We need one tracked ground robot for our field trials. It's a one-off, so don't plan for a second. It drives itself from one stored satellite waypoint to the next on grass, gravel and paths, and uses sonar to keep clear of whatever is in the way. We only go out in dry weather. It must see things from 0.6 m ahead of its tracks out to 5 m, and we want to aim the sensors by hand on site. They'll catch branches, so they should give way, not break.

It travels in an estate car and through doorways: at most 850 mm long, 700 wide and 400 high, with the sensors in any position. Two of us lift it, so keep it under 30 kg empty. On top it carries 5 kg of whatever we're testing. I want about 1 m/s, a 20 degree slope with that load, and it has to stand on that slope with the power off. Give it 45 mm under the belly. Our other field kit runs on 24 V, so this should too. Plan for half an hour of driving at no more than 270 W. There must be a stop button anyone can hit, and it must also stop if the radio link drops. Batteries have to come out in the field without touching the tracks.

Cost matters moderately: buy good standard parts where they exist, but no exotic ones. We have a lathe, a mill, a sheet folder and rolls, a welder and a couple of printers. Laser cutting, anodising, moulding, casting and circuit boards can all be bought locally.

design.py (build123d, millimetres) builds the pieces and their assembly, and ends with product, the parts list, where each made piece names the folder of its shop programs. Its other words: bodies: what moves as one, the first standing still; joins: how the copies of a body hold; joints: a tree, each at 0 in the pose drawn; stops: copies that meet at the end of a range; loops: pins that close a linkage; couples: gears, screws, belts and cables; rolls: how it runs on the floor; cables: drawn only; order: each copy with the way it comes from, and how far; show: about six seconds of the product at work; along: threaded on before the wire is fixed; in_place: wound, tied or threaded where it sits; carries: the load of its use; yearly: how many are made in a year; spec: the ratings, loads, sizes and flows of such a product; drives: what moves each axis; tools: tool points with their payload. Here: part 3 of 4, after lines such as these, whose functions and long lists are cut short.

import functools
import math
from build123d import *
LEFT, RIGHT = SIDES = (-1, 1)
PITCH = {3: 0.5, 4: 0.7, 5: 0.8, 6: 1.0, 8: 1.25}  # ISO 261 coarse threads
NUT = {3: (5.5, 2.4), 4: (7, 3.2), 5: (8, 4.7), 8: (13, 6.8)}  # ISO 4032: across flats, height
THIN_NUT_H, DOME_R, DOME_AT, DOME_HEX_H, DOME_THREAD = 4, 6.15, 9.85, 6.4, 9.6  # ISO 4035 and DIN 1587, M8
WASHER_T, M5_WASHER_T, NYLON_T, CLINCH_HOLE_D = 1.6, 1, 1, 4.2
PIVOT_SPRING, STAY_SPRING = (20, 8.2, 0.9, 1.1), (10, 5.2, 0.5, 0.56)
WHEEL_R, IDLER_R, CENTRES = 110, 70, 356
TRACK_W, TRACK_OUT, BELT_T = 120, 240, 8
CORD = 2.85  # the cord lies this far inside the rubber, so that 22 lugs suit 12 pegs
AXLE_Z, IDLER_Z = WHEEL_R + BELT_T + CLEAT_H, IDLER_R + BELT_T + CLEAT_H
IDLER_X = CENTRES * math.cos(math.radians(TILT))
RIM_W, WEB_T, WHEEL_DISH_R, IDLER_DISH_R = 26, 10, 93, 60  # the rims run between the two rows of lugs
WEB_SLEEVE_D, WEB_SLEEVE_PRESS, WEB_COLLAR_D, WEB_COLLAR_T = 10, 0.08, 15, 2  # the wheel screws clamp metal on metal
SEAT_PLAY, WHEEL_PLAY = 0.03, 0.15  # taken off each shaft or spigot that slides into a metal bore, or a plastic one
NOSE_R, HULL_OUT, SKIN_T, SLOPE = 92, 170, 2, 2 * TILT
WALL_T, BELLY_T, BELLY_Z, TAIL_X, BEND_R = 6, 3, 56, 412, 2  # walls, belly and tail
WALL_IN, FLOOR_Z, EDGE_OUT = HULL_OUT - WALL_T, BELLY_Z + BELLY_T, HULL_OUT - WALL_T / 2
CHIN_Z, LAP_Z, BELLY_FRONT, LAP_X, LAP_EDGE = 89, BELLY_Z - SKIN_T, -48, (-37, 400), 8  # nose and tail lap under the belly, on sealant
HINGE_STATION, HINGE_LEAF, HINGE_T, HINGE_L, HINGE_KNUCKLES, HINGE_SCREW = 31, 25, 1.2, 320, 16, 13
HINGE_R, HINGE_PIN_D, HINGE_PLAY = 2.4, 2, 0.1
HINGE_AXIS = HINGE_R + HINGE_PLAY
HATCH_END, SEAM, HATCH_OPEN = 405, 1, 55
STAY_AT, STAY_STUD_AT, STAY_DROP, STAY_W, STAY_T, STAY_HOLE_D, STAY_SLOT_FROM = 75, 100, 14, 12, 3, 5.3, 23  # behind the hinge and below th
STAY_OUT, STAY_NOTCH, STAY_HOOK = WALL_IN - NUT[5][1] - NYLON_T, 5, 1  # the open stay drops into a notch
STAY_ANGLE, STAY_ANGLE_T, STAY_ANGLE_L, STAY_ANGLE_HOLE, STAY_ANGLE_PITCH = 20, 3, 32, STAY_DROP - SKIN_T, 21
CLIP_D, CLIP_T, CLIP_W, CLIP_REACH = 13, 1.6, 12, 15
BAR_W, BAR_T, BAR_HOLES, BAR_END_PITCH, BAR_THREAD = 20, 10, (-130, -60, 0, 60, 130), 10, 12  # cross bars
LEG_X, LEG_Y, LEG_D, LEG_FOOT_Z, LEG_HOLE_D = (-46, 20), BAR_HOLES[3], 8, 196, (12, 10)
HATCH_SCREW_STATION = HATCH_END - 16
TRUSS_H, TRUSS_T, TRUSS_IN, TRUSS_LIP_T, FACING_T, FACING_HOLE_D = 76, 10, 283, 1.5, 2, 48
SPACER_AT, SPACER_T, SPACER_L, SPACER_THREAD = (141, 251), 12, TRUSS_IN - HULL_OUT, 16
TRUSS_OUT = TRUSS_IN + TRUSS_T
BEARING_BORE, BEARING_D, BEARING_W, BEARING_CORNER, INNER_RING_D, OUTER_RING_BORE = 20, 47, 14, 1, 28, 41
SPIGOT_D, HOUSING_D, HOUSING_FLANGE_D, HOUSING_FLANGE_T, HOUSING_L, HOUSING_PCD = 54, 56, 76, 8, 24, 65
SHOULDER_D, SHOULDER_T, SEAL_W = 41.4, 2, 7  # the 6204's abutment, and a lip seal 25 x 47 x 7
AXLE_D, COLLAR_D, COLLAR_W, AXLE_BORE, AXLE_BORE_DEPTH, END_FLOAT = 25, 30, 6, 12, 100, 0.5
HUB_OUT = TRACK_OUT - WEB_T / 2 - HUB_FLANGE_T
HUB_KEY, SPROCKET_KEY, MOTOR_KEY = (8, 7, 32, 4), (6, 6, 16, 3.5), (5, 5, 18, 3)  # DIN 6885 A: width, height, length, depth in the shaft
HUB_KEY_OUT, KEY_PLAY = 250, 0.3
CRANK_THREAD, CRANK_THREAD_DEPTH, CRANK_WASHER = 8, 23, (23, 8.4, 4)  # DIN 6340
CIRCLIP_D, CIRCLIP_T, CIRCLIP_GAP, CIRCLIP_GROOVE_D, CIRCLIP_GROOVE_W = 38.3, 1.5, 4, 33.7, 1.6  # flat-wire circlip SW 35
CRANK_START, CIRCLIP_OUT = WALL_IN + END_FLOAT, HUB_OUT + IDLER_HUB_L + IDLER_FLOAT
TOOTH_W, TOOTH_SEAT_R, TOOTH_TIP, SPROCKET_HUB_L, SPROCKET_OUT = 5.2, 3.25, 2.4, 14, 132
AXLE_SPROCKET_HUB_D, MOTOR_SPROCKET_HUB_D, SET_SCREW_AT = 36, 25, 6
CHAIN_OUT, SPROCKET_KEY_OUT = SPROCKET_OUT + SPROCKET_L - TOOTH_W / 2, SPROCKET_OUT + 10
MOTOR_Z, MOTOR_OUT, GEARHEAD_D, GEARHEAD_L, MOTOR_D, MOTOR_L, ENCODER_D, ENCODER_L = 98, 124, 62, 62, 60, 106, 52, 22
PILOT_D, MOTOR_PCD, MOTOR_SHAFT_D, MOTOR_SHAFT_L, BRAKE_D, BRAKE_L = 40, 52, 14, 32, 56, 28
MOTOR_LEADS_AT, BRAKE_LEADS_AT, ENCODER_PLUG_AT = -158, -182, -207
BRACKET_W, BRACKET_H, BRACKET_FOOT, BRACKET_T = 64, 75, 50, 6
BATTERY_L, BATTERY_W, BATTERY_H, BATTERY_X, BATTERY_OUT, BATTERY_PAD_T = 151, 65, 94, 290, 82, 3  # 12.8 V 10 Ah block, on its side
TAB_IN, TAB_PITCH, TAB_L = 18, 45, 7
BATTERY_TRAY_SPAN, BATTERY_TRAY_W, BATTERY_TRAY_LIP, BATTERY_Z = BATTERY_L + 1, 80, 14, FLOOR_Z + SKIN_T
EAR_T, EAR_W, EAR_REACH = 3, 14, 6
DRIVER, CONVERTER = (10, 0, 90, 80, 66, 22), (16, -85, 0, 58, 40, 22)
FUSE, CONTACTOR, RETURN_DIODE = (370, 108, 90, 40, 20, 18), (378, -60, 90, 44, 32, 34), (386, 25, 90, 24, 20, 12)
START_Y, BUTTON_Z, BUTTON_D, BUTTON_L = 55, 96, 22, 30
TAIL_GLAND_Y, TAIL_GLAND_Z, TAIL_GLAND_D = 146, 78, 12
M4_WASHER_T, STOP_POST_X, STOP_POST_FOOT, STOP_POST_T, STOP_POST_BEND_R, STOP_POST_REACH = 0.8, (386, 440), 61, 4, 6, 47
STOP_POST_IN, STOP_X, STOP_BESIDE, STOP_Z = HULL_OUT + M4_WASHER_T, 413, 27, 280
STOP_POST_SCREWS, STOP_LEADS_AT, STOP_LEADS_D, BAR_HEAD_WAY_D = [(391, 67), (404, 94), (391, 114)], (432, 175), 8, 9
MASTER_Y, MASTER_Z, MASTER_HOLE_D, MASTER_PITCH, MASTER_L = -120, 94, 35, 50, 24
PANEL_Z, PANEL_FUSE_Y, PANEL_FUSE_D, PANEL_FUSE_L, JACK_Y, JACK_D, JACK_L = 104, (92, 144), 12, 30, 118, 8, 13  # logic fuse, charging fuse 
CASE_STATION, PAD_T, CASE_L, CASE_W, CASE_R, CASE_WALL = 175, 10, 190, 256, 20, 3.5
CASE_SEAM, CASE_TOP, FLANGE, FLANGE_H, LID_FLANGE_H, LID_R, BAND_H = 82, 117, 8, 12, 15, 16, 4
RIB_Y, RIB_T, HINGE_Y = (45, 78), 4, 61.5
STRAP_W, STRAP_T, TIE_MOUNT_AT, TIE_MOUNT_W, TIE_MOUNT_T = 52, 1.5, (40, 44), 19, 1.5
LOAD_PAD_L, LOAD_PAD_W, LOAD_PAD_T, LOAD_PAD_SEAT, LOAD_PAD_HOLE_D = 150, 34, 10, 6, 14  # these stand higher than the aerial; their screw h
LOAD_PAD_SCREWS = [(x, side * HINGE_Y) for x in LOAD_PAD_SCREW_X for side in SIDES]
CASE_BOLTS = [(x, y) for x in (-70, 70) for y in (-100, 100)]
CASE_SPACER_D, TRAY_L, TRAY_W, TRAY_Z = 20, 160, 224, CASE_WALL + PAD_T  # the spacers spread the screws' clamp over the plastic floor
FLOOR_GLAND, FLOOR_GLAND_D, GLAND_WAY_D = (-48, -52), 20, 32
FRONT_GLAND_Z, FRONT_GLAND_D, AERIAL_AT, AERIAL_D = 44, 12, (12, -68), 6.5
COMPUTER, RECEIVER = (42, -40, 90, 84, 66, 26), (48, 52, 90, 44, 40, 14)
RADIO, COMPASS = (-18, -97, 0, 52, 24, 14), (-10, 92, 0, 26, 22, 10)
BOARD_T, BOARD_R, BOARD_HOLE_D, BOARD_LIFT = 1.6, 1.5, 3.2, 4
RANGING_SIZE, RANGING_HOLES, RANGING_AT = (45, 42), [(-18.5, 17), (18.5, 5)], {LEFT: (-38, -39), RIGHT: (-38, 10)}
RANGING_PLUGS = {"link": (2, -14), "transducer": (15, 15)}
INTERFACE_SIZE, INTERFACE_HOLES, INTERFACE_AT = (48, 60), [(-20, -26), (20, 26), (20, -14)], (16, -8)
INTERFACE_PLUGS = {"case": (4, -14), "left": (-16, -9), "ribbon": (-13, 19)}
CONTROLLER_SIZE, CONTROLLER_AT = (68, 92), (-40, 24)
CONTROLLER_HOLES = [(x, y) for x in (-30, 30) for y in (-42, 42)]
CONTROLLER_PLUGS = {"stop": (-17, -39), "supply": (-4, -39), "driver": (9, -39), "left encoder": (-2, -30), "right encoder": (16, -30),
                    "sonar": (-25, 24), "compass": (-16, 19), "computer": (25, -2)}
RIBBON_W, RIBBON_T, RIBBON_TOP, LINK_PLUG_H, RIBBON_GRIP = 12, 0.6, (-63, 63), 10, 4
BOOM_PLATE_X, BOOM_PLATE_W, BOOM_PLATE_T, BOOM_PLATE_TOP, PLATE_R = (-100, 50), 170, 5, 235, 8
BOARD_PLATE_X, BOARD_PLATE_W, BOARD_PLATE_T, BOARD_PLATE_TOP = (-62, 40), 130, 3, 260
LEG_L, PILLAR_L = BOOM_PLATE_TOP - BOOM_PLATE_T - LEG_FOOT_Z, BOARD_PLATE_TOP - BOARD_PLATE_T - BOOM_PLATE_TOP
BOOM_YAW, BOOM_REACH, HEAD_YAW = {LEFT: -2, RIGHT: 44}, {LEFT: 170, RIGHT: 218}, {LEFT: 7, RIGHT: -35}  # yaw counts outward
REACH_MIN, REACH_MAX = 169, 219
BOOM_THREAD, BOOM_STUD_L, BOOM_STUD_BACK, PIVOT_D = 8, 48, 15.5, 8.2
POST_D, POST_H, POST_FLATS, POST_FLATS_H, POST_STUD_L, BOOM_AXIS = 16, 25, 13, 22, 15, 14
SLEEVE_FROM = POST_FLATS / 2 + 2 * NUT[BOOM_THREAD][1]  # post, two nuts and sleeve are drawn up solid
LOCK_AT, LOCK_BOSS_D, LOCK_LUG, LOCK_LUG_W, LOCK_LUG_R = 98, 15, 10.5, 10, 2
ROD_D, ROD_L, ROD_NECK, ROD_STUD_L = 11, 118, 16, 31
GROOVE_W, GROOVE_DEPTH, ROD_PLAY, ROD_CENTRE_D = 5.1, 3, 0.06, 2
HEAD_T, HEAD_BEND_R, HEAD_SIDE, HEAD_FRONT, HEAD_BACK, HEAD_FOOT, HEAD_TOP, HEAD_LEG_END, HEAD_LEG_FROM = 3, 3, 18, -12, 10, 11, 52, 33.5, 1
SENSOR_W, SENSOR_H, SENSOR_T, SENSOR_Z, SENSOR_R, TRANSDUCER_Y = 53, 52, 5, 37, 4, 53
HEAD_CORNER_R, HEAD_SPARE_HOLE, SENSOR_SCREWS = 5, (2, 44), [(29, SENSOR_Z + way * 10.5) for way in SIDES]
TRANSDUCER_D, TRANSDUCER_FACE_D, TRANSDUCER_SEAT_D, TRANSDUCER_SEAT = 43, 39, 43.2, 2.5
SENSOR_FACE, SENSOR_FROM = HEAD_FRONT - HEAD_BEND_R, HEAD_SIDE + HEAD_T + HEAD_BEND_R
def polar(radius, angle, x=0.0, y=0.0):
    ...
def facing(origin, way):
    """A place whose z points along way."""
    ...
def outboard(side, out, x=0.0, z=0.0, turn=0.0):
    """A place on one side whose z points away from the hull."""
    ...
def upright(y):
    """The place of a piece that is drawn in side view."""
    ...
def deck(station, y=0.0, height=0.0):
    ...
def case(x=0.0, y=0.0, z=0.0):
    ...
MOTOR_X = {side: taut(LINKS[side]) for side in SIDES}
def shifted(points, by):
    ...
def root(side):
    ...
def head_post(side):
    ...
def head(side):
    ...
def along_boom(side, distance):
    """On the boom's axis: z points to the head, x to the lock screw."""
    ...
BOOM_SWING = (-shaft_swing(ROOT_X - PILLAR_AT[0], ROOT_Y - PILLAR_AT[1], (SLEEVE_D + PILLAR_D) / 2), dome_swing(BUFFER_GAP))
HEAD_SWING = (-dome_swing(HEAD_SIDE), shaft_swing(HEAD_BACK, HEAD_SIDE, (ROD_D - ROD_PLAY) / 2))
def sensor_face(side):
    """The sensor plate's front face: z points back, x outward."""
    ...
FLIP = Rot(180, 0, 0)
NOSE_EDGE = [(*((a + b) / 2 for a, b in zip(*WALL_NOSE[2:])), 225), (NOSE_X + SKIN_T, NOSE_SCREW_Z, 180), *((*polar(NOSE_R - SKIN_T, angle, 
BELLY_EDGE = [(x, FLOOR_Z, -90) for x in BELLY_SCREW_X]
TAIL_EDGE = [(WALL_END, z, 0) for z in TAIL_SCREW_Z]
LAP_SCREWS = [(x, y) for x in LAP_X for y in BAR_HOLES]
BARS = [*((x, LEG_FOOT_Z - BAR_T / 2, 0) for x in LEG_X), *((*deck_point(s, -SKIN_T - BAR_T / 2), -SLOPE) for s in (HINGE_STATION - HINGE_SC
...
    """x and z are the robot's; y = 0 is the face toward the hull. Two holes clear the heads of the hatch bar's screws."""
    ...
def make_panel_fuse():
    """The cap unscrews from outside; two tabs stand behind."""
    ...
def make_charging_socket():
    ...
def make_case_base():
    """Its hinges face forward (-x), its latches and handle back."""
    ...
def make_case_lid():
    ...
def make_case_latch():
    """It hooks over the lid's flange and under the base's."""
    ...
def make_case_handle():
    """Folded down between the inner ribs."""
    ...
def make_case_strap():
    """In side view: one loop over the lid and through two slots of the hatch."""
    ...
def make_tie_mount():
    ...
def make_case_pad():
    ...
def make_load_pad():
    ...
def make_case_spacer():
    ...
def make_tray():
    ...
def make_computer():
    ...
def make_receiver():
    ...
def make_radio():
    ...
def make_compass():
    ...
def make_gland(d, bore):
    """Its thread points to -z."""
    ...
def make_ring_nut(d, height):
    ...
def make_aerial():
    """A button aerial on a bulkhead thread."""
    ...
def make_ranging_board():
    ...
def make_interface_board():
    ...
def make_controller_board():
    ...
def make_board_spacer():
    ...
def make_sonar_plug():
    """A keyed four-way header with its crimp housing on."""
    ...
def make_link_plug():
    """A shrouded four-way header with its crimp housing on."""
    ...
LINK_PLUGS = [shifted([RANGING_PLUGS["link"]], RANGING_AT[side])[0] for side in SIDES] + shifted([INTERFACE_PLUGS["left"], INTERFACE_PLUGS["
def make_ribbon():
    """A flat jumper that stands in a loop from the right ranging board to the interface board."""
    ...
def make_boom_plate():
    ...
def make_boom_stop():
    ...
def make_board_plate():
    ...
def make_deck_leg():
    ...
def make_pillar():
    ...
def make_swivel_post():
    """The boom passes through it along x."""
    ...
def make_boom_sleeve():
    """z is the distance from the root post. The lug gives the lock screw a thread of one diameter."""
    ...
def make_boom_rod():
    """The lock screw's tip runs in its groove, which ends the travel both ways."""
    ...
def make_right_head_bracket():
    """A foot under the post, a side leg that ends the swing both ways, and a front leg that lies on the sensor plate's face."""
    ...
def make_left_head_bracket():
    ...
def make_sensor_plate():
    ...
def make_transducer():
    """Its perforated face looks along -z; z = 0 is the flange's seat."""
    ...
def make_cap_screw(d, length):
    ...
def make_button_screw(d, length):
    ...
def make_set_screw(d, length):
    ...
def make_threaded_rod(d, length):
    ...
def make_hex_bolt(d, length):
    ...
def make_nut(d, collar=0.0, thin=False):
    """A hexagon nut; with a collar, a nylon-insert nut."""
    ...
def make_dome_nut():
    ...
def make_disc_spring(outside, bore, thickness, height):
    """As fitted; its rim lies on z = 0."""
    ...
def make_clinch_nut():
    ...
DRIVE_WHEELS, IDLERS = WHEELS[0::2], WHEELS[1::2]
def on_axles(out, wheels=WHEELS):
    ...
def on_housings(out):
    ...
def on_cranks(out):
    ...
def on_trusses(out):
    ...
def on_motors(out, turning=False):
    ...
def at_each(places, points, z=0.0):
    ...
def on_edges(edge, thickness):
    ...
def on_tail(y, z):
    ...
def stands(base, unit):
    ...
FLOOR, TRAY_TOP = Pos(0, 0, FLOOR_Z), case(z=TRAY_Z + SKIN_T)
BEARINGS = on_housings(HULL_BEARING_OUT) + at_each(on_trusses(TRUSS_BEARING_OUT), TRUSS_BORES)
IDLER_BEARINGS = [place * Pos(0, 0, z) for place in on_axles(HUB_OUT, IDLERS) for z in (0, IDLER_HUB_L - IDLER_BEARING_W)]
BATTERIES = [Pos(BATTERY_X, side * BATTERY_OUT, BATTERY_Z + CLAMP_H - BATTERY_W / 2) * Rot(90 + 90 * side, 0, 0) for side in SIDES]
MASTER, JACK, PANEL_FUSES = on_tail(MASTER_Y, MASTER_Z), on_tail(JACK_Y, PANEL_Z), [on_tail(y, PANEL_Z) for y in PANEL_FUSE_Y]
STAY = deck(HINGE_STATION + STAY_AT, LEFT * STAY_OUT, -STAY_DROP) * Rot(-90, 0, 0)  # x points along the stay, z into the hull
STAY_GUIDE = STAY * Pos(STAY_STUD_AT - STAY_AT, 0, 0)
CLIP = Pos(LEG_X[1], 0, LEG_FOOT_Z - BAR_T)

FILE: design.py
BAR_PLACES = [Pos(x, 0, z) * Rot(0, -turn, 0) * Rot(0, 0, 90) for x, z, turn in BARS]
STOP, START = Pos(STOP_X, STOP_POST_IN + STOP_BESIDE, STOP_Z), on_tail(START_Y, BUTTON_Z)
TAIL_GLAND = on_tail(TAIL_GLAND_Y, TAIL_GLAND_Z)
FRONT_GLAND = case(-CASE_L / 2, HINGE_Y, FRONT_GLAND_Z) * Rot(0, -90, 0)
TIE_MOUNT = case(TIE_MOUNT_AT[0], -CASE_W / 2, TIE_MOUNT_AT[1]) * Rot(90, 0, 0)
AERIAL = case(*AERIAL_AT, CASE_TOP + BAND_H)
CONTROLLER = TRAY_TOP * Pos(*CONTROLLER_AT, BOARD_LIFT)
RANGING = {side: Pos(*RANGING_AT[side], BOARD_Z) for side in SIDES}
INTERFACE = Pos(*INTERFACE_AT, BOARD_Z)
POSTS = [place(side) for place in (root, head_post) for side in SIDES]
POST_SEATS = [BOOM_PLATE_T] * 2 + [HEAD_T] * 2
TRANSDUCERS = {side: sensor_face(side) * Pos(TRANSDUCER_Y, 0, SENSOR_T - TRANSDUCER_SEAT) for side in SIDES}
SET_SCREW = Rot(-90, 0, 0)

if __name__ == "__main__":
    side_wall, cross_bar, spacer_plate = make_side_wall(), make_cross_bar(), make_spacer_plate()
    truss, truss_facing, housing, track = make_truss(), make_truss_facing(), make_bearing_housing(), make_track()
    inner_ring, outer_ring, bearing_seals, lip_seal = make_inner_ring(), make_outer_ring(), make_bearing_seals(), make_lip_seal()
    drive_axle, idler_axle, hub, drive_wheel, idler_wheel = make_drive_axle(), make_idler_axle(), make_hub(), make_drive_wheel(), make_idler_wheel()
    idler_hub, idler_inner_ring, idler_outer_ring, circlip = make_idler_hub(), make_idler_inner_ring(), make_idler_outer_ring(), make_circlip()
    hub_key, sprocket_key, crank_washer, web_sleeve = make_key(HUB_KEY), make_key(SPROCKET_KEY), tube(*CRANK_WASHER), make_web_sleeve()
    axle_sprocket, motor_sprocket, bracket = make_axle_sprocket(), make_motor_sprocket(), make_motor_bracket()
    gearmotor, gearmotor_shaft = make_gearmotor(), make_gearmotor_shaft()
    battery, battery_tray, battery_pad, battery_clamp = make_battery(), make_battery_tray(), make_battery_pad(), make_battery_clamp()
    latch, case_spacer, board_spacer, ranging_board = make_case_latch(), make_case_spacer(), make_board_spacer(), make_ranging_board()
    deck_leg, pillar, post, sleeve, rod = make_deck_leg(), make_pillar(), make_swivel_post(), make_boom_sleeve(), make_boom_rod()
    sensor_plate, transducer, dome_nut = make_sensor_plate(), make_transducer(), make_dome_nut()
    panel_fuse, button_nut, link_plug, clinch_nut = make_panel_fuse(), make_ring_nut(BUTTON_D, 4), make_link_plug(), make_clinch_nut()
    washer, nylon_washer, pivot_spring, boom_stop = tube(12, 6.4, WASHER_T), tube(10, 5.3, NYLON_T), make_disc_spring(*PIVOT_SPRING), make_boom_stop()
    load_pad, post_washer = make_load_pad(), tube(9, 4.3, M4_WASHER_T)
    assembly = Compound(children=[
        Pos(0, 0, BELLY_Z) * make_belly(),  # Belly-1
        *[upright(y) * side_wall for y in (-WALL_IN, HULL_OUT)],  # Side wall
        *[place * cross_bar for place in BAR_PLACES[:-1]],  # Cross bar
        BAR_PLACES[-1] * make_hatch_bar(),  # Hatch bar-1
        upright(0) * make_nose_skin(),  # Nose skin-1
        upright(0) * make_tail_skin(),  # Tail skin-1
        deck(0, 0, -SKIN_T) * make_hatch(),  # Hatch-1
        deck(HINGE_STATION) * Rot(0, 0, 180) * make_fixed_hinge_leaf(),  # Fixed hinge leaf-1
        deck(HINGE_STATION) * make_moving_hinge_leaf(),  # Moving hinge leaf-1
        *[place * make_button_screw(3, 10) for place in on_edges(BELLY_EDGE, BELLY_T)],  # Belly screw
        *[place * make_button_screw(3, 10) for place in on_edges(NOSE_EDGE + TAIL_EDGE, SKIN_T)],  # Skin screw
        *[Pos(x, y, LAP_Z) * FLIP * make_button_screw(3, 6) for x, y in LAP_SCREWS],  # Lap screw
        *[outboard(side, HULL_OUT, x, z) * make_button_screw(4, 16) for side in SIDES for x, z in BAR_SCREWS],  # Bar screw
        *[deck(HINGE_STATION + way * HINGE_SCREW, y, HINGE_T) * make_button_screw(4, 10) for way in SIDES for y in BAR_HOLES],  # Hinge screw
        *[deck(HINGE_STATION + HINGE_SCREW, y, -SKIN_T) * FLIP * make_nut(4, 1.8) for y in BAR_HOLES],  # Hinge nut
        *[deck(HATCH_SCREW_STATION, y) * make_button_screw(4, 10) for y in HATCH_SCREW_Y],  # Hatch screw
        STAY * make_stay(),  # Stay-1
        STAY * Pos(0, -STAY_ANGLE_HOLE, STAY_T + NYLON_T) * make_stay_bracket(),  # Stay bracket-1
        *[deck(station, y) * make_button_screw(4, 10) for station, y in STAY_SCREWS],  # Stay bracket screw
        *[deck(station, y, -SKIN_T - STAY_ANGLE_T) * FLIP * make_nut(4, 1.8) for station, y in STAY_SCREWS],  # Stay bracket nut
        STAY * Pos(0, 0, -HINGE_PLAY) * FLIP * make_button_screw(5, 14),  # Stay pivot-1
        STAY_GUIDE * Pos(0, 0, STAY_OUT - HULL_OUT) * FLIP * make_threaded_rod(5, 25),  # Stay stud-1
        STAY_GUIDE * Pos(0, 0, STAY_OUT - WALL_IN) * make_nut(5),  # Stay stud nut-1
        *[place * Pos(0, 0, z) * nylon_washer for place, z in ((STAY, STAY_T), (STAY_GUIDE, -NYLON_T), (STAY_GUIDE, STAY_T))],  # Stay washer
        STAY_GUIDE * Pos(0, 0, STAY_T + NYLON_T) * tube(10, 5.3, M5_WASHER_T),  # Stay spring seat-1
        STAY_GUIDE * Pos(0, 0, STAY_T + NYLON_T + M5_WASHER_T) * make_disc_spring(*STAY_SPRING),  # Stay disc spring-1
        *[place * Pos(0, 0, STAY_T + NYLON_T + z) * make_nut(5, 1.5) for place, z in ((STAY, STAY_ANGLE_T), (STAY_GUIDE, M5_WASHER_T + STAY_SPRING[3]))],  # Stay nut
        outboard(RIGHT, HULL_OUT, *STAY_STUD) * make_set_screw(5, 6),  # Wall plug-1
        CLIP * make_harness_clip(),  # Harness clip-1
        CLIP * Pos(0, 0, -CLIP_T) * FLIP * make_button_screw(4, 8),  # Clip screw-1

        *[place * Pos(along, 0, 0) * Rot(0, -90, 0) * spacer_plate for place in on_trusses(HULL_OUT) for along in SPACER_AT],  # Spacer plate
        *[place * FLIP * make_button_screw(6, 16) for place in at_each(on_trusses(WALL_IN), SPACER_BOLTS)],  # Spacer screw
        *[place * truss for place in on_trusses(TRUSS_IN)],  # Truss
        *[place * truss_facing for place in on_trusses(TRUSS_OUT)],  # Truss facing
        *[place * make_button_screw(3, 8) for place in at_each(on_trusses(TRUSS_OUT), RIM_SCREWS, FACING_T)],  # Facing screw
        *[place * make_cap_screw(6, 25) for place in at_each(on_trusses(TRUSS_OUT), SPACER_BOLTS, FACING_T)],  # Truss screw
        *[place * housing for place in on_housings(WALL_IN)],  # Bearing housing
        *[place * FLIP * make_button_screw(5, 14) for place in at_each(on_housings(WALL_IN), HOUSING_SCREWS)],  # Housing screw
        *[place * outer_ring for place in BEARINGS],  # Bearing outer ring
        *[place * bearing_seals for place in BEARINGS],  # Bearing seals
        *[place * inner_ring for place in BEARINGS],  # Bearing inner ring
        *[place * lip_seal for place in on_housings(WALL_IN + HOUSING_L - SEAL_W)],  # Lip seal
        *[place * drive_axle for place in on_axles(0, DRIVE_WHEELS)],  # Drive axle
        *[place * idler_axle for place in on_axles(0, IDLERS)],  # Idler axle
        *[place * FLIP * crank_washer for place in on_cranks(WALL_IN)],  # Tension washer
        *[place * FLIP * make_hex_bolt(CRANK_THREAD, 25) for place in on_cranks(WALL_IN - CRANK_WASHER[2])],  # Tension screw
        *[place * idler_inner_ring for place in IDLER_BEARINGS],  # Idler bearing inner ring
        *[place * idler_outer_ring for place in IDLER_BEARINGS],  # Idler bearing outer ring
        *[place * circlip for place in on_axles(CIRCLIP_OUT + CIRCLIP_GROOVE_W - CIRCLIP_T, IDLERS)],  # Circlip
        *[place * Pos(AXLE_D / 2 - HUB_KEY[3], 0, 0) * hub_key for place in on_axles(HUB_KEY_OUT, DRIVE_WHEELS)],  # Hub key
        *[place * hub for place in on_axles(HUB_OUT, DRIVE_WHEELS)],  # Hub
        *[place * idler_hub for place in on_axles(HUB_OUT, IDLERS)],  # Idler hub
        *[place * drive_wheel for place in on_axles(TRACK_OUT, DRIVE_WHEELS)],  # Drive wheel
        *[place * idler_wheel for place in on_axles(TRACK_OUT, IDLERS)],  # Idler wheel
        *[place * FLIP * web_sleeve for place in at_each(on_axles(TRACK_OUT), HUB_SCREWS, WEB_T / 2)],  # Web sleeve
        *[place * make_button_screw(6, 20) for place in at_each(on_axles(TRACK_OUT), HUB_SCREWS, WEB_T / 2 + WEB_COLLAR_T)],  # Wheel screw
        *[upright(side * TRACK_OUT) * track for side in SIDES],  # Track

        *[place * bracket for place in on_motors(MOTOR_OUT)],  # Motor bracket
        *[Pos(x, y, BELLY_Z) * FLIP * washer for x, y in BRACKET_BOLTS],  # Bracket washer
        *[Pos(x, y, BELLY_Z - WASHER_T) * FLIP * make_button_screw(6, 12) for x, y in BRACKET_BOLTS],  # Bracket screw
        *[place * gearmotor for place in on_motors(MOTOR_OUT)],  # Gearmotor
        *[place * gearmotor_shaft for place in on_motors(MOTOR_OUT, True)],  # Gearmotor shaft
        *[place * make_button_screw(5, 14) for place in at_each(on_motors(MOTOR_OUT), MOTOR_SCREWS, BRACKET_T)],  # Motor screw
        *[place * motor_sprocket for place in on_motors(SPROCKET_OUT, True)],  # Motor sprocket
        *[place * Pos(0, MOTOR_SHAFT_D / 2 + 5, SET_SCREW_AT) * SET_SCREW * make_set_screw(5, 5) for place in on_motors(SPROCKET_OUT, True)],  # Motor sprocket screw
        *[place * Pos(BEARING_BORE / 2 - SPROCKET_KEY[3], 0, 0) * sprocket_key for place in on_axles(SPROCKET_KEY_OUT, DRIVE_WHEELS)],  # Sprocket key
        *[place * axle_sprocket for place in on_axles(SPROCKET_OUT, DRIVE_WHEELS)],  # Axle sprocket
        *[place * Pos(0, (BEARING_BORE - SEAT_PLAY) / 2 + 8, SET_SCREW_AT) * SET_SCREW * make_set_screw(5, 8) for place in on_axles(SPROCKET_OUT, DRIVE_WHEELS)],  # Axle sprocket screw
        upright(LEFT * CHAIN_OUT) * make_chain(LEFT),  # Left chain-1
        upright(RIGHT * CHAIN_OUT) * make_chain(RIGHT),  # Right chain-1

        *[Pos(BATTERY_X, side * BATTERY_OUT, FLOOR_Z) * battery_tray for side in SIDES],  # Battery tray
        *[Pos(BATTERY_X, side * BATTERY_OUT, BATTERY_Z) * battery_pad for side in SIDES],  # Battery pad
        *[place * battery for place in BATTERIES],  # Battery
        *[Pos(BATTERY_X, 0, BATTERY_Z) * upright(side * BATTERY_OUT) * battery_clamp for side in SIDES],  # Battery clamp
        *[place * make_button_screw(3, 8) for place in at_each([FLOOR], CLAMP_SCREWS, 2 * SKIN_T)],  # Clamp screw
        stands(FLOOR, DRIVER) * make_motor_driver(),  # Motor driver-1
        stands(FLOOR, CONVERTER) * make_converter(),  # Converter-1
        stands(FLOOR, FUSE) * make_fuse_holder(),  # Fuse holder-1
        stands(FLOOR, CONTACTOR) * make_contactor(),  # Contactor-1
        stands(FLOOR, RETURN_DIODE) * make_return_diode(),  # Return diode-1
        *[Pos(x, y, BELLY_Z) * FLIP * make_button_screw(3, 6) for x, y in NOSE_UNIT_SCREWS],  # Nose unit screw
        *[place * make_button_screw(3, 6) for place in at_each([FLOOR], HULL_UNIT_SCREWS, EAR_T)],  # Hull unit screw
        MASTER * make_master_switch(),  # Master switch-1
        *[MASTER * Pos(way * MASTER_PITCH / 2, 0, 4) * make_button_screw(4, 12) for way in SIDES],  # Switch screw
        *[MASTER * Pos(way * MASTER_PITCH / 2, 0, -SKIN_T) * FLIP * make_nut(4, 1.8) for way in SIDES],  # Switch nut
        STOP * make_stop_button(),  # Stop button-1
        START * make_start_button(),  # Start button-1
        *[place * Pos(0, 0, -panel) * FLIP * button_nut for place, panel in ((STOP, STOP_POST_T), (START, SKIN_T))],  # Stop button nut
        Pos(0, STOP_POST_IN, 0) * make_stop_post(),  # Stop post-1
        *[outboard(RIGHT, HULL_OUT, x, z) * post_washer for x, z in STOP_POST_SCREWS],  # Post washer
        *[outboard(RIGHT, STOP_POST_IN + STOP_POST_T, x, z) * make_button_screw(4, 10) for x, z in STOP_POST_SCREWS],  # Post screw
        *[outboard(LEFT, HULL_OUT, x, z) * make_set_screw(4, 6) for x, z in STOP_POST_SCREWS],  # Post hole plug
        TAIL_GLAND * make_gland(TAIL_GLAND_D, 7),  # Tail gland-1
        TAIL_GLAND * Pos(0, 0, -SKIN_T) * FLIP * make_ring_nut(TAIL_GLAND_D, 5),  # Tail gland nut-1
        *[place * panel_fuse for place in PANEL_FUSES],  # Panel fuse
        *[place * Pos(0, 0, -SKIN_T) * FLIP * make_ring_nut(PANEL_FUSE_D, 4) for place in PANEL_FUSES],  # Panel fuse nut
        JACK * make_charging_socket(),  # Charging socket-1
        JACK * Pos(0, 0, -SKIN_T) * FLIP * make_nut(JACK_D, thin=True),  # Socket nut-1

        deck(CASE_STATION) * make_case_pad(),  # Case pad-1
        case() * make_case_base(),  # Case base-1
        case() * make_case_lid(),  # Case lid-1
        *[case(y=side * HINGE_Y) * latch for side in SIDES],  # Case latch
        case() * make_case_handle(),  # Case handle-1
        case() * upright(0) * make_case_strap(),  # Case strap-1
        TIE_MOUNT * make_tie_mount(),  # Tie mount-1
        TIE_MOUNT * Pos(0, 0, TIE_MOUNT_T) * make_button_screw(3, 10),  # Tie mount screw-1
        TIE_MOUNT * Pos(0, 0, -CASE_WALL) * FLIP * make_nut(3),  # Tie mount nut-1
        *[case(x, y, z) * case_spacer for z in (-PAD_T, CASE_WALL) for x, y in CASE_BOLTS],  # Case spacer
        case(z=TRAY_Z) * make_tray(),  # Tray-1
        *[case(x, y, TRAY_Z) * FLIP * clinch_nut for x, y in TRAY_NUTS],  # Tray nut
        *[place * make_cap_screw(5, 35) for place in at_each([TRAY_TOP], CASE_BOLTS)],  # Case screw

        *[case(x, y, -PAD_T - SKIN_T) * FLIP * make_nut(5, 1.5) for x, y in CASE_BOLTS],  # Case nut
        case(*FLOOR_GLAND) * FLIP * make_gland(FLOOR_GLAND_D, 13),  # Floor gland-1
        case(*FLOOR_GLAND, CASE_WALL) * make_ring_nut(FLOOR_GLAND_D, 5),  # Floor gland nut-1
        FRONT_GLAND * make_gland(FRONT_GLAND_D, 7),  # Front gland-1
        FRONT_GLAND * Pos(0, 0, -CASE_WALL) * FLIP * make_ring_nut(FRONT_GLAND_D, 5),  # Front gland nut-1
        AERIAL * make_aerial(),  # Aerial-1
        AERIAL * Pos(0, 0, -BAND_H - CASE_WALL) * FLIP * make_ring_nut(AERIAL_D, 3),  # Aerial nut-1
        *[case(0, side * HINGE_Y, CASE_TOP + BAND_H) * Rot(0, 0, 90 + 90 * side) * load_pad for side in SIDES],  # Load pad
        *[case(x, y, CASE_TOP + BAND_H + LOAD_PAD_SEAT) * make_button_screw(4, 20) for x, y in LOAD_PAD_SCREWS],  # Load pad screw
        *[case(x, y, CASE_TOP - CASE_WALL) * FLIP * make_nut(4, 1.8) for x, y in LOAD_PAD_SCREWS],  # Load pad nut
        stands(TRAY_TOP, COMPUTER) * make_computer(),  # Computer-1
        stands(TRAY_TOP, RECEIVER) * make_receiver(),  # Satellite receiver-1
        stands(TRAY_TOP, RADIO) * make_radio(),  # Radio-1
        stands(TRAY_TOP, COMPASS) * make_compass(),  # Compass-1
        *[place * make_button_screw(3, 8) for place in at_each([TRAY_TOP], TRAY_UNIT_SCREWS, EAR_T)],  # Tray unit screw
        CONTROLLER * make_controller_board(),  # Controller board-1

        *[Pos(x, y, LEG_FOOT_Z) * deck_leg for x, y in LEGS],  # Deck leg
        *[Pos(x, y, BOOM_PLATE_TOP) * make_hex_bolt(4, 50) for x, y in LEGS[:2]],  # Deck bolt
        *[Pos(x, y, BOARD_PLATE_TOP + 5) * make_threaded_rod(4, 78) for x, y in LEGS[2:]],  # Deck rod
        *[Pos(x, y, z) * make_nut(4) for z in (BOOM_PLATE_TOP, BOOM_PLATE_TOP + PILLAR_L - NUT[4][1], BOARD_PLATE_TOP) for x, y in LEGS[2:]],  # Deck nut
        Pos(0, 0, BOOM_PLATE_TOP - BOOM_PLATE_T) * make_boom_plate(),  # Boom plate-1
        *[Pos(x, y, BOOM_PLATE_TOP) * boom_stop for x, y in BUFFERS],  # Boom stop
        *[Pos(x, y, BOOM_PLATE_TOP - BOOM_PLATE_T) * FLIP * make_button_screw(4, 12) for x, y in BUFFER_SCREWS],  # Boom stop screw
        *[Pos(x, y, BOOM_PLATE_TOP) * pillar for x, y in PILLARS],  # Pillar
        *[Pos(x, y, BOARD_PLATE_TOP) * make_button_screw(4, 30) for x, y in PILLARS],  # Pillar screw
        Pos(0, 0, BOARD_PLATE_TOP - BOARD_PLATE_T) * make_board_plate(),  # Board plate-1
        *[place * board_spacer for place in at_each([Pos(0, 0, BOARD_PLATE_TOP)], DECK_BOARD_SCREWS) + at_each([TRAY_TOP], TRAY_BOARD_SCREWS)],  # Board spacer
        *[place * make_button_screw(3, 10) for place in at_each([Pos(0, 0, BOARD_Z)], DECK_BOARD_SCREWS, BOARD_T) + at_each([CONTROLLER], CONTROLLER_HOLES, BOARD_T)],  # Board screw
        *[RANGING[side] * ranging_board for side in SIDES],  # Ranging board
        INTERFACE * make_interface_board(),  # Interface board-1
        INTERFACE * Pos(*INTERFACE_PLUGS["case"], BOARD_T) * make_sonar_plug(),  # Sonar plug-1
        *[Pos(x, y, BOARD_Z + BOARD_T) * link_plug for x, y in LINK_PLUGS],  # Link plug
        Pos(0, 0, BOARD_Z + BOARD_T + LINK_PLUG_H) * make_ribbon(),  # Ribbon-1

        *[place * post for place in POSTS],  # Swivel post
        *[place * Pos(0, 0, -seat) * FLIP * pivot_spring for place, seat in zip(POSTS, POST_SEATS)],  # Disc spring
        *[place * Pos(0, 0, -seat - PIVOT_SPRING[3] - k * THIN_NUT_H) * FLIP * make_nut(BOOM_THREAD, thin=True) for place, seat in zip(POSTS, POST_SEATS) for k in (0, 1)],  # Pivot nut
        *[place * Pos(0, 0, BOOM_AXIS + BOOM_THREAD / 2 + 20) * make_set_screw(6, 20) for place in POSTS[:2]],  # Root set screw
        *[place * Pos(0, 0, BOOM_AXIS + BOOM_THREAD / 2 + 6) * make_set_screw(6, 6) for place in POSTS[2:]],  # Head set screw
        *[along_boom(side, BOOM_STUD_L - BOOM_STUD_BACK) * make_threaded_rod(BOOM_THREAD, BOOM_STUD_L) for side in SIDES],  # Boom stud
        *[along_boom(side, at) * FLIP * make_nut(BOOM_THREAD) for side in SIDES for at in (SLEEVE_FROM - NUT[BOOM_THREAD][1], SLEEVE_FROM, BOOM_REACH[side] - POST_FLATS / 2)],  # Jam nut
        *[place * dome_nut for side in SIDES for place in (along_boom(side, -POST_FLATS / 2) * FLIP, along_boom(side, BOOM_REACH[side] + POST_FLATS / 2))],  # Dome nut
        *[along_boom(side, 0) * sleeve for side in SIDES],  # Boom sleeve
        *[along_boom(side, LOCK_AT) * Pos(ROD_D / 2 - GROOVE_DEPTH + 10, 0, 0) * Rot(0, 90, 0) * make_cap_screw(5, 10) for side in SIDES],  # Lock screw
        *[along_boom(side, BOOM_REACH[side]) * rod for side in SIDES],  # Boom rod
        head(LEFT) * make_left_head_bracket(),  # Left head bracket-1
        head(RIGHT) * make_right_head_bracket(),  # Right head bracket-1
        *[sensor_face(side) * sensor_plate for side in SIDES],  # Sensor plate
        *[head(side) * facing((SENSOR_FACE - HEAD_T, side * y, z), (-1, 0, 0)) * make_button_screw(3, 8) for side in SIDES for y, z in SENSOR_SCREWS],  # Sensor screw
        *[TRANSDUCERS[side] * transducer for side in SIDES],  # Transducer
    ])


# ---------------------------------------------------------------- product

def made(name, material, finish, **more):
    return {name: {"folder": name.lower().replace(" ", "_"), "material": material, "finish": finish, **more}}


def bought(name, what, finish=None, grams=None, **more):
    return {name: {"bought": what, **({"finish": finish} if finish else {}), **({"grams": grams} if grams else {}), **more}}


def thread(male, d, pitch, start, end, at=(0, 0)):
    return {"male": male, "d": d, "pitch": pitch, "from": [*at, start], "to": [*at, end]}


def copies(name, count, share=0):
    """The first so many copies of a piece, or a later lot of as many."""
    return [f"{name}-{share * count + k + 1}" for k in range(count)]


def point(place, x=0.0, y=0.0, z=0.0):
    return list((place * Pos(x, y, z)).position)


def heading(place, x=0.0, y=0.0, z=1.0):
    return list((place * Pos(x, y, z)).position - place.position)


def put(names, way, travel):
    return {"put": [names] if isinstance(names, str) else names, "from": list(way), "travel": travel}


def group(name, first, *steps):
    return {"group": name, "steps": [{"put": [first]}, *steps]}


def terminal(place, x=0.0, y=0.0, z=0.0, out=(0, 0, 1), body="frame"):
    return [body, point(place, x, y, z), heading(place, *out)]


def cable(d, colour, start, *rest):
    """From one terminal to another by way of (x, y, z) points on the frame, (body, point) pairs, or further terminals."""
    stops = [start, *(stop if isinstance(stop[0], str) else ("frame", stop) for stop in rest)]
    through = [list(start)]
    for before, stop, after in zip(stops, stops[1:], stops[2:]):
        chords = (Vector(*stop[1]) - Vector(*before[1])).normalized() + (Vector(*after[1]) - Vector(*stop[1])).normalized()
        through.append([stop[0], list(stop[1]), list(stop[2] if len(stop) > 2 else chords.normalized())])
    return {"d": d, "finish": f"{colour} plastic", "through": [*through, [*stops[-1][:2], [-v for v in stops[-1][2]]]]}


NAME = {LEFT: "left", RIGHT: "right"}
UP, DOWN, AFT, DECK_UP = (0, 0, 1), (0, 0, -1), (1, 0, 0), heading(deck(0))
DECK_DOWN, DECK_AFT = [-v for v in DECK_UP], heading(deck(0), 1, 0, 0)
PLATE, SHEET = "aluminium 6061-T6", "aluminium 5052-H32"
BRIGHT, STAINLESS, BLACK, GREY = "aluminium", "stainless steel", "#18181a anodised aluminium", "#55585e anodised aluminium"
BEARING, IDLER_BEARING = "sealed ball bearing 6204-2RS C3, 20 x 47 x 14", "sealed ball bearing 6807-2RS, 35 x 47 x 7"
MOTOR = "DC motor 24 V 100 W, 3000 rpm, with 18:1 gearhead, spring-applied brake 0.4 N m (coil 24 V 6 W, with varistor) and two-channel encoder"
HINGE, CASE = "brass piano hinge 50 x 320", "protective case 272 x 226 x 121 with lid, two latches and handle"


def bearing(number):
    return [f"Bearing outer ring-{number}", f"Bearing seals-{number}", f"Bearing inner ring-{number}"]


def idler_bearing(number):
    return [f"Idler bearing outer ring-{number}", f"Idler bearing inner ring-{number}"]


def ear_threads(unit):
    return [thread(False, 3, PITCH[3], 0, EAR_T, (way * (unit[3] / 2 + EAR_REACH), 0)) for way in SIDES]


def wheel_copies(number):
    """What holds one of the four wheels on its hub."""
    return [*copies("Wheel screw", 4, number - 1), *copies("Web sleeve", 4, number - 1)]


def side_bodies(side, n):
    name, k = NAME[side], n - 1
    return {
        f"{name} wheel": [f"Drive wheel-{n}", f"Drive axle-{n}", f"Axle sprocket-{n}", f"Sprocket key-{n}", f"Axle sprocket screw-{n}", f"Hub-{n}", f"Hub key-{n}",
                          f"Bearing inner ring-{n}", f"Bearing inner ring-{2 * n + 1}", *wheel_copies(2 * n - 1)],
        f"{name} idler": [f"Idler wheel-{n}", f"Idler hub-{n}", *copies("Idler bearing outer ring", 2, k), *wheel_copies(2 * n)],
        f"{name} motor": [f"Gearmotor shaft-{n}", f"Motor sprocket-{n}", f"Motor sprocket screw-{n}"],
        f"{name} boom": [f"Swivel post-{n}", *copies("Pivot nut", 2, k), f"Root set screw-{n}", f"Boom stud-{n}", f"Jam nut-{3 * n - 2}", f"Jam nut-{3 * n - 1}",
                         f"Dome nut-{2 * n - 1}", f"Boom sleeve-{n}", f"Lock screw-{n}"],
        f"{name} rod": [f"Boom rod-{n}", f"Jam nut-{3 * n}", f"Dome nut-{2 * n}", f"Swivel post-{n + 2}", *copies("Pivot nut", 2, k + 2), f"Head set screw-{n}", f"Disc spring-{n + 2}"],
        f"{name} head": [f"{name.title()} head bracket-1", f"Sensor plate-{n}", f"Transducer-{n}", *copies("Sensor screw", 2, k)],
        f"{name} hatch screw": [f"Hatch screw-{n}"]}


def side_joints(side, n):
    name, across, outward = NAME[side], [0, -1, 0], [0, 0, -side]
    return [
        {"name": f"{name} wheel", "type": "hinge", "on": "frame", "moves": f"{name} wheel", "at": [0, side * TRACK_OUT, AXLE_Z], "axis": across},
        {"name": f"{name} idler", "type": "hinge", "on": "frame", "moves": f"{name} idler", "at": [IDLER_X, side * TRACK_OUT, IDLER_Z], "axis": across},
        {"name": f"{name} motor", "type": "hinge", "on": "frame", "moves": f"{name} motor", "at": [MOTOR_X[side], side * CHAIN_OUT, MOTOR_Z], "axis": across},
        {"name": f"{name} boom", "type": "hinge", "on": "frame", "moves": f"{name} boom", "at": point(root(side)), "axis": outward,
         "range": [end - BOOM_YAW[side] for end in BOOM_SWING], "holds_by": [f"Disc spring-{n}", f"Pivot nut-{2 * n - 1}"],
         **({"after": {"left boom": BOOM_SWING[1] - BOOM_YAW[LEFT]}} if side == RIGHT else {})},
        {"name": f"{name} reach", "type": "slide", "on": f"{name} boom", "moves": f"{name} rod", "at": point(along_boom(side, LOCK_AT)), "axis": heading(along_boom(side, 0)),
         "range": [REACH_MIN - BOOM_REACH[side], REACH_MAX - BOOM_REACH[side]], "holds_by": [f"Lock screw-{n}", f"Boom rod-{n}"]},
        {"name": f"{name} head", "type": "hinge", "on": f"{name} rod", "moves": f"{name} head", "at": point(head(side)), "axis": outward,
         "range": [end - HEAD_YAW[side] for end in HEAD_SWING], "holds_by": [f"Disc spring-{n + 2}", f"{name.title()} head bracket-1"]}]


def tray_copies(name):
    """The controller board's four spacers or screws."""
    return [f"{name}-{len(DECK_BOARD_SCREWS) + k + 1}" for k in range(len(TRAY_BOARD_SCREWS))]


TRAY_UNITS = ["Computer-1", "Satellite receiver-1", "Radio-1", "Compass-1"]
HATCH = [
    "Hatch-1", "Moving hinge leaf-1", *copies("Hinge screw", 5, 1), *copies("Hinge nut", 5),
    "Stay bracket-1", *copies("Stay bracket screw", 2), *copies("Stay bracket nut", 2), "Stay pivot-1", "Stay washer-1", "Stay nut-1",
    "Case pad-1", "Case base-1", "Case lid-1", *copies("Case latch", 2), "Case handle-1", "Case strap-1", *copies("Load pad", 2), *copies("Load pad screw", 4), *copies("Load pad nut", 4), *copies("Case spacer", 8), *copies("Case screw", 4), *copies("Case nut", 4),
    "Tie mount-1", "Tie mount screw-1", "Tie mount nut-1", "Floor gland-1", "Floor gland nut-1", "Front gland-1", "Front gland nut-1", "Aerial-1", "Aerial nut-1",
    "Tray-1", *copies("Tray nut", len(TRAY_NUTS)), *TRAY_UNITS, *copies("Tray unit screw", 8), "Controller board-1", *tray_copies("Board spacer"), *tray_copies("Board screw")]
UNSCREWED = 15 * 360
HATCH_JOINTS = [
    *({"name": f"{NAME[side]} hatch screw", "type": "screw", "on": "frame", "moves": f"{NAME[side]} hatch screw", "at": point(deck(HATCH_SCREW_STATION, y)), "axis": DECK_UP,
       "pitch": PITCH[4], "range": [0, UNSCREWED], "comes_out": True} for side, y in zip(SIDES, HATCH_SCREW_Y)),
    {"name": "hatch", "type": "hinge", "on": "frame", "moves": "hatch", "at": point(deck(HINGE_STATION, 0, HINGE_AXIS)), "axis": [0, -1, 0], "range": [0, HATCH_OPEN],
     "after": {f"{NAME[side]} hatch screw": UNSCREWED for side in SIDES}, "holds_by": ["Stay washer-3", "Stay-1"]},
    {"name": "stay", "type": "hinge", "on": "hatch", "moves": "stay", "at": point(STAY), "axis": [0, -1, 0]}]


def side_stops(side, n):
    bracket, lock = f"{NAME[side].title()} head bracket-1", [f"Lock screw-{n}", f"Boom rod-{n}"]
    pairs = [([f"Boom sleeve-{n}", f"Pillar-{n}"], [f"Dome nut-{2 * n - 1}", f"Boom stop-{n}"]), (lock, lock), ([f"Dome nut-{2 * n}", bracket], [f"Boom rod-{n}", bracket])]
    return [{"joint": joint["name"], "at": end, "between": pair} for joint, ends in zip(side_joints(side, n)[3:], pairs) for end, pair in zip(joint["range"], ends)]


def wall_steps(side, n):
    out, inward = (0, side, 0), (0, -side, 0)
    return [group(f"{NAME[side]} housing", f"Bearing housing-{n}", put(bearing(n), out, 30), put(f"Lip seal-{n}", out, 15)),
            group(f"{NAME[side]} wall", f"Side wall-{n}", put(f"@{NAME[side]} housing", out, 15), put(copies("Housing screw", 4, n - 1), inward, 20),
                  put(copies("Spacer plate", 2, n - 1), out, 15), put(copies("Spacer screw", 4, n - 1), inward, 20))]


def drive_steps(side, n):
    name, k, out, inward = NAME[side], n - 1, (0, side, 0), (0, -side, 0)
    axle_place, motor_place = on_axles(0, DRIVE_WHEELS)[k], on_motors(0, True)[k]
    # the drive axle is pressed in while a sleeve backs the bearing's inner ring; the tension screw is tightened once the track is on
    return [put(f"Idler axle-{n}", out, 15), put(f"Tension washer-{n}", inward, 10), put(f"Tension screw-{n}", inward, 30),
            put(f"Drive axle-{n}", out, 170), put(f"Sprocket key-{n}", heading(axle_place, 1, 0, 0), 15),
            {"put": [f"Axle sprocket-{n}"], "path": [[0, -side * 30, 0], [-150, 0, 0]]}, put(f"Axle sprocket screw-{n}", heading(axle_place, 0, 1, 0), 15),
            group(f"{name} drive", f"Motor bracket-{n}", put([f"Gearmotor-{n}", f"Gearmotor shaft-{n}"], inward, 90), put(copies("Motor screw", 4, k), out, 20),
                  put(f"Motor sprocket-{n}", out, 30), put(f"Motor sprocket screw-{n}", heading(motor_place, 0, 1, 0), 12)),
            put(f"@{name} drive", UP, 170), put(copies("Bracket washer", 4, k), DOWN, 10), put(copies("Bracket screw", 4, k), DOWN, 15),
            {"put": [f"{name.title()} chain-1"], "in_place": "wound"}]  # closed by its joining link


def track_steps(side, n):
    name, k, out, inward = NAME[side], n - 1, (0, side, 0), (0, -side, 0)
    steps = [group(f"{name} idler hub", f"Idler hub-{n}", put(idler_bearing(2 * n - 1), inward, 12), put(idler_bearing(2 * n), out, 12))]
    for m, kind, centre in ((2 * n - 1, "Drive", f"Hub-{n}"), (2 * n, "Idler", f"@{name} idler hub")):
        steps.append(group(f"wheel {m}", f"{kind} wheel-{n}", put(copies("Web sleeve", 4, m - 1), out, 45), put(centre, inward, 80), put(copies("Wheel screw", 4, m - 1), out, 55)))
    return [*steps, put(f"Hub key-{n}", heading(on_axles(0, DRIVE_WHEELS)[k], 1, 0, 0), 15),
            # the endless track is looped round both wheels, and goes on slack, with the crank turned forward
            group(f"{name} track", f"@wheel {2 * n - 1}", put(f"@wheel {2 * n}", out, 60), {"put": [f"Track-{n}"], "in_place": "wound"}), put(f"@{name} track", out, 130),
            put(f"Circlip-{n}", out, 45),
            group(f"{name} truss", f"Truss-{n}", put(bearing(2 * n + 1), inward, 20), put(bearing(2 * n + 2), inward, 20), put(f"Truss facing-{n}", out, 10),
                  put(copies("Facing screw", len(RIM_SCREWS), k), out, 15)),
            put(f"@{name} truss", out, 30), put(copies("Truss screw", 4, k), out, 30)]


def edge_steps(edge, first):
    return [put(copies("Skin screw", 2, first + k), (polar(1, angle)[0], 0, polar(1, angle)[1]), 15) for k, (_, _, angle) in enumerate(edge)]


def boom_steps(side, n):
    name, ahead, back, face = NAME[side], heading(along_boom(side, 0)), heading(along_boom(side, 0), 0, 0, -1), sensor_face(side)
    return [group(f"{name} rod", f"Boom rod-{n}", put(f"Jam nut-{3 * n}", ahead, 35), put(f"Swivel post-{n + 2}", ahead, 30), put(f"Dome nut-{2 * n}", ahead, 12),
                  put(f"Head set screw-{n}", UP, 12)),
            group(f"{name} head", f"Sensor plate-{n}", put(f"Transducer-{n}", heading(face), 15), put(f"{name.title()} head bracket-1", heading(face, 0, 0, -1), 35),
                  put(copies("Sensor screw", 2, n - 1), heading(face, 0, 0, -1), 12)),
            group(f"{name} boom", f"Swivel post-{n}", put(f"Boom stud-{n}", back, 50), put(f"Dome nut-{2 * n - 1}", back, 12),
                  put(f"Jam nut-{3 * n - 2}", ahead, 30), put(f"Jam nut-{3 * n - 1}", ahead, 25), put(f"Boom sleeve-{n}", ahead, 20), put(f"Root set screw-{n}", UP, 15),
                  put(f"@{name} rod", ahead, 80), put(f"Lock screw-{n}", heading(along_boom(side, 0), 1, 0, 0), 12),
                  put(f"@{name} head", DOWN, 85), put(f"Disc spring-{n + 2}", DOWN, 20), *(put(nut, DOWN, 20) for nut in copies("Pivot nut", 2, n + 1)))]


def both(listing):
    return [item for n, side in enumerate(SIDES, 1) for item in listing(side, n)]


def on_unit(base, unit, x, y, above, out=(0, 0, 1)):
    return terminal(stands(base, unit), x, y, unit[5] + above, out, "hatch" if base is TRAY_TOP else "frame")


def fuse_tab(number, way):
    return terminal(PANEL_FUSES[number], way * 3.5, 0, -PANEL_FUSE_L, DOWN)


def button_tab(button, way):
    return terminal(button, way * 5, 0, -BUTTON_L - 6, DOWN)


def stop_lead(way):
    """Out through the tail's gland, through the post above the track, and up to the stop button."""
    beside = 1.5 * way
    return (*(terminal(TAIL_GLAND, beside, 0, along) for along in (-11, 21)), (438, 152 + beside, 96), (434 + beside, 162, 136),
            terminal(Pos(STOP_LEADS_AT[0] + beside, STOP_POST_IN + STOP_POST_T / 2, STOP_LEADS_AT[1]), out=(0, 1, 0)), (422 + 4 * way, 192, 208), button_tab(STOP, way))


def brake_lead(side, way):
    return terminal(MOTORS[side], way * 4, BRAKE_D / 2 + 4, BRAKE_LEADS_AT, TOP)


def tab(side, upper):
    return ["frame", [BATTERY_X + BATTERY_H / 2 + TAB_L, side * (BATTERY_OUT - BATTERY_L / 2 + TAB_IN), BATTERIES[0].position.Z + (upper - 0.5) * TAB_PITCH], list(AFT)]


def controller_plug(name, beside=0.0):
    return terminal(CONTROLLER, *shifted([CONTROLLER_PLUGS[name]], (0, beside))[0], BOARD_T, body="hatch")


def into_case(slot, plug):
    """Through the clip by the hinge, round a loop that lets the hatch open, up through the floor gland, and over to a plug of the controller board."""
    u, v = polar(4.2 if slot < 6 else 0, 60 * slot)
    x, y = shifted([FLOOR_GLAND], (v, -u))[0]
    plug_x, plug_y = shifted([CONTROLLER_PLUGS[plug]], CONTROLLER_AT)[0]
    return (*(terminal(CLIP, CLIP_REACH + u, end * CLIP_W / 2, -CLIP_D / 2 - CLIP_T - v, (0, -1, 0)) for end in (1, -1)), (54 + u, -58 - u, 160 - v), (110 + v, -66 - u, 142 - v),
            terminal(case(), x, y, -26, body="hatch"), terminal(case(), x, y, 34, body="hatch"), ("hatch", point(case(), (x + plug_x) / 2, (y + plug_y) / 2, 52)), controller_plug(plug))


def across_tray(start, unit, x, y, above):
    end = on_unit(TRAY_TOP, unit, x, y, above)
    return cable(2.5, "grey", start, ("hatch", tuple((Vector(*start[1]) + Vector(*end[1])) / 2 + Vector(*DECK_UP) * 28)), end)


def sonar_wire(k, colour):
    y, z = polar(1.7, 45 + 90 * k)
    return cable(1.6, colour, controller_plug("sonar", 2.5 * k - 3.75), *(terminal(FRONT_GLAND, z, y, along, body="hatch") for along in (-11, 21)),
                 (62 + 2 * k, 36, 284 + 2 * k), (42, 6 + 2 * k, 310 + k), terminal(INTERFACE, *shifted([INTERFACE_PLUGS["case"]], (0, 2.5 * k - 3.75))[0], BOARD_T + 20))


def transducer_lead(side, *bow):
    return cable(1.8, "black", terminal(RANGING[side], *RANGING_PLUGS["transducer"], BOARD_T), *bow, terminal(TRANSDUCERS[side], 0, 0, 10, body=f"{NAME[side]} head"))


def over_boom(side, distance, y, z):
    return f"{NAME[side]} boom", point(root(side), -distance, side * y, BOOM_AXIS + z)


def drive(distance):
    return {"roll": distance, **{f"{NAME[side]} wheel": math.degrees(distance / (WHEEL_R + CORD)) for side in SIDES}}


MOTORS = dict(zip(SIDES, on_motors(MOTOR_OUT)))
TOP = (0, 1, 0)
AERIAL_LOOP = [(-52, -98, 62), (-80, -74, 68), (-82, -4, 70), (-80, 14, 83), (-80, -4, 96), (-62, -54, 98), (-8, -68, 90)]
product = {
    "name": "Tracked waypoint robot with two sonar booms",
    "yearly": 1,  # a builder's one-off
    "pieces": {
        **made("Side wall", PLATE, BRIGHT), **made("Cross bar", PLATE, BRIGHT), **made("Hatch bar", PLATE, BRIGHT), **made("Nose skin", SHEET, BRIGHT), **made("Belly", SHEET, BRIGHT),
        **made("Tail skin", SHEET, BRIGHT), **made("Stop post", SHEET, BRIGHT), **made("Hatch", SHEET, BRIGHT), **made("Spacer plate", PLATE, BRIGHT), **made("Truss", PLATE, BRIGHT),
        **made("Truss facing", SHEET, BRIGHT), **made("Bearing housing", PLATE, BRIGHT), **made("Drive axle", "steel C45", "steel"), **made("Idler axle", "aluminium 7075-T6", BRIGHT),
        **made("Hub", PLATE, BLACK), **made("Idler hub", PLATE, BLACK), **made("Drive wheel", "HDPE", "black plastic"), **made("Idler wheel", "HDPE", "black plastic"), **made("Web sleeve", PLATE, BLACK),
        **made("Motor bracket", PLATE, BRIGHT), **made("Stay", SHEET, BRIGHT), **made("Stay bracket", PLATE, BRIGHT),
        **made("Axle sprocket", "aluminium 7075-T6", BRIGHT), **made("Motor sprocket", "steel C45", "steel"),
        **made("Battery tray", SHEET, BRIGHT), **made("Battery clamp", SHEET, BRIGHT), **made("Battery pad", "foam", "dark grey foam"),
        **made("Case pad", "foam", "#b8261c foam"), **made("Load pad", "HDPE", "black plastic"), **made("Case spacer", PLATE, BRIGHT), **made("Tray", SHEET, BRIGHT),
        **made("Controller board", "FR4", "green"), **made("Ranging board", "FR4", "#d9a95e plastic"), **made("Interface board", "FR4", "#e07a26 plastic"),
        **made("Deck leg", PLATE, BRIGHT), **made("Pillar", PLATE, BRIGHT), **made("Boom plate", PLATE, GREY), **made("Board plate", PLATE, GREY), **made("Boom stop", PLATE, GREY),
        **made("Swivel post", "stainless steel 303", STAINLESS, threads=[thread(True, BOOM_THREAD, PITCH[BOOM_THREAD], 0, -POST_STUD_L), thread(False, 6, 1, POST_H, BOOM_AXIS + BOOM_THREAD / 2)]),
        **made("Boom sleeve", PLATE, BRIGHT), **made("Boom rod", "stainless steel 303", STAINLESS, threads=[thread(True, BOOM_THREAD, PITCH[BOOM_THREAD], -ROD_NECK, ROD_STUD_L - ROD_NECK)]),
        **made("Left head bracket", "mild steel S235", "#a9b457 paint"), **made("Right head bracket", "mild steel S235", "#a9b457 paint"), **made("Sensor plate", PLATE, "#74767e anodised aluminium"),

        **bought("Track", "corded rubber snow-blower track, 120 wide, 1282 long inside, with 22 pairs of drive lugs", "#3b3934 rubber", 2100, material="rubber"),
        **bought("Bearing outer ring", BEARING, "steel", 45), **bought("Bearing seals", BEARING, "#e0561e plastic", 29), **bought("Bearing inner ring", BEARING, "steel", 32),
        **bought("Idler bearing outer ring", IDLER_BEARING, "steel", 19), **bought("Idler bearing inner ring", IDLER_BEARING, "steel", 10),
        **bought("Circlip", "flat-wire circlip SW 35 for shafts, 1.5 thick", "blackened steel", 3), **bought("Tension washer", "thick washer DIN 6340, 8.4 x 23 x 4", "zinc steel", 11),
        **bought("Lip seal", "shaft seal DIN 3760 A 25 x 47 x 7, NBR", "black rubber", 12, material="rubber NBR"),
        **bought("Hub key", "parallel key DIN 6885 A 8 x 7 x 32", "steel", 13), **bought("Sprocket key", "parallel key DIN 6885 A 6 x 6 x 16", "steel", 4),
        **bought("Gearmotor", MOTOR, "dark grey paint", 2150, threads=[thread(False, 5, 0.8, 0, -10, at) for at in MOTOR_SCREWS]), **bought("Gearmotor shaft", MOTOR, "steel", 65),
        **bought("Left chain", "roller chain 06B-1, pitch 9.525, 381 mm long", "blackened steel", 155), **bought("Right chain", "roller chain 06B-1, pitch 9.525, 533 mm long", "blackened steel", 220),
        **bought("Fixed hinge leaf", HINGE, "brass", 90), **bought("Moving hinge leaf", HINGE, "brass", 80),
        **bought("Harness clip", "P-clip 13 mm for an M4 screw, nylon", "black plastic", 2, material="PA6"),
        **bought("Battery", "LiFePO4 battery 12.8 V 10 Ah, 20 A (30 A peak), for series use, with protection board and thermistor, 151 x 65 x 94", "black plastic", 1200),
        **bought("Motor driver", "dual motor driver 24 V 2 x 25 A, regenerative, R/C pulse inputs, with heat sink", "black paint", 110, threads=ear_threads(DRIVER)),
        **bought("Converter", "DC-DC converter 24 V to 5 V 5 A, common minus", "aluminium", 70, threads=ear_threads(CONVERTER)),
        **bought("Fuse holder", "bolt-down fuse holder with 30 A fuse", "black plastic", 35),
        **bought("Contactor", "contactor 24 V coil, 80 A, with coil diode and one closing auxiliary contact", "black plastic", 100),
        **bought("Return diode", "diode module 100 V 40 A, insulated base", "black plastic", 25),
        **bought("Master switch", "battery master switch 24 V 100 A", "red plastic", 75),
        **bought("Stop button", "latching emergency stop button 22 mm, one opening contact, 24 V 3 A", "red plastic", 35, threads=[thread(True, BUTTON_D, 1, 0, -12)]),
        **bought("Start button", "push button 22 mm, one closing contact, 24 V 3 A", "green plastic", 25, threads=[thread(True, BUTTON_D, 1, 0, -12)]),
        **bought("Stop button nut", "panel nut M22 x 1", "black plastic", 3, threads=[thread(False, BUTTON_D, 1, 0, 4)]),
        **bought("Panel fuse", "panel fuse holder 5 x 20 with 3 A fuse", "black plastic", 6, threads=[thread(True, PANEL_FUSE_D, 1, 0, -10)]),
        **bought("Panel fuse nut", "panel nut M12 x 1", "black plastic", 1, threads=[thread(False, PANEL_FUSE_D, 1, 0, 4)]),
        **bought("Charging socket", "JACK 5.5x2.1", "black plastic"), **bought("Socket nut", "ISO4035 M8x1", STAINLESS),
        **bought("Case base", CASE, "black plastic", 560, material="PP"), **bought("Case lid", CASE, "black plastic", 400, material="PP"),
        **bought("Case latch", CASE, "black plastic", 12, material="PP"), **bought("Case handle", CASE, "black plastic", 20, material="PP"),
        **bought("Case strap", "hook-and-loop webbing strap 52 x 750", "#2a2a2c fabric", 30, material="fabric"),
        **bought("Tie mount", "cable tie mount 19 x 19 for an M3 screw", "white plastic", 1), **bought("Tie mount screw", "ISO7380 M3x10", STAINLESS),
        **bought("Tie mount nut", "ISO4032 M3", STAINLESS),
        **bought("Floor gland", "cable gland M20 x 1.5 with seven-hole seal", "black plastic", 12, threads=[thread(True, FLOOR_GLAND_D, 1.5, 0, -9)]),
        **bought("Floor gland nut", "gland lock nut M20 x 1.5", "black plastic", 3, threads=[thread(False, FLOOR_GLAND_D, 1.5, 0, 5)]),
        **bought("Front gland", "cable gland M12 x 1.5 with four-hole seal", "black plastic", 5, threads=[thread(True, FRONT_GLAND_D, 1.5, 0, -9)]),
        **bought("Front gland nut", "gland lock nut M12 x 1.5", "black plastic", 1, threads=[thread(False, FRONT_GLAND_D, 1.5, 0, 5)]),
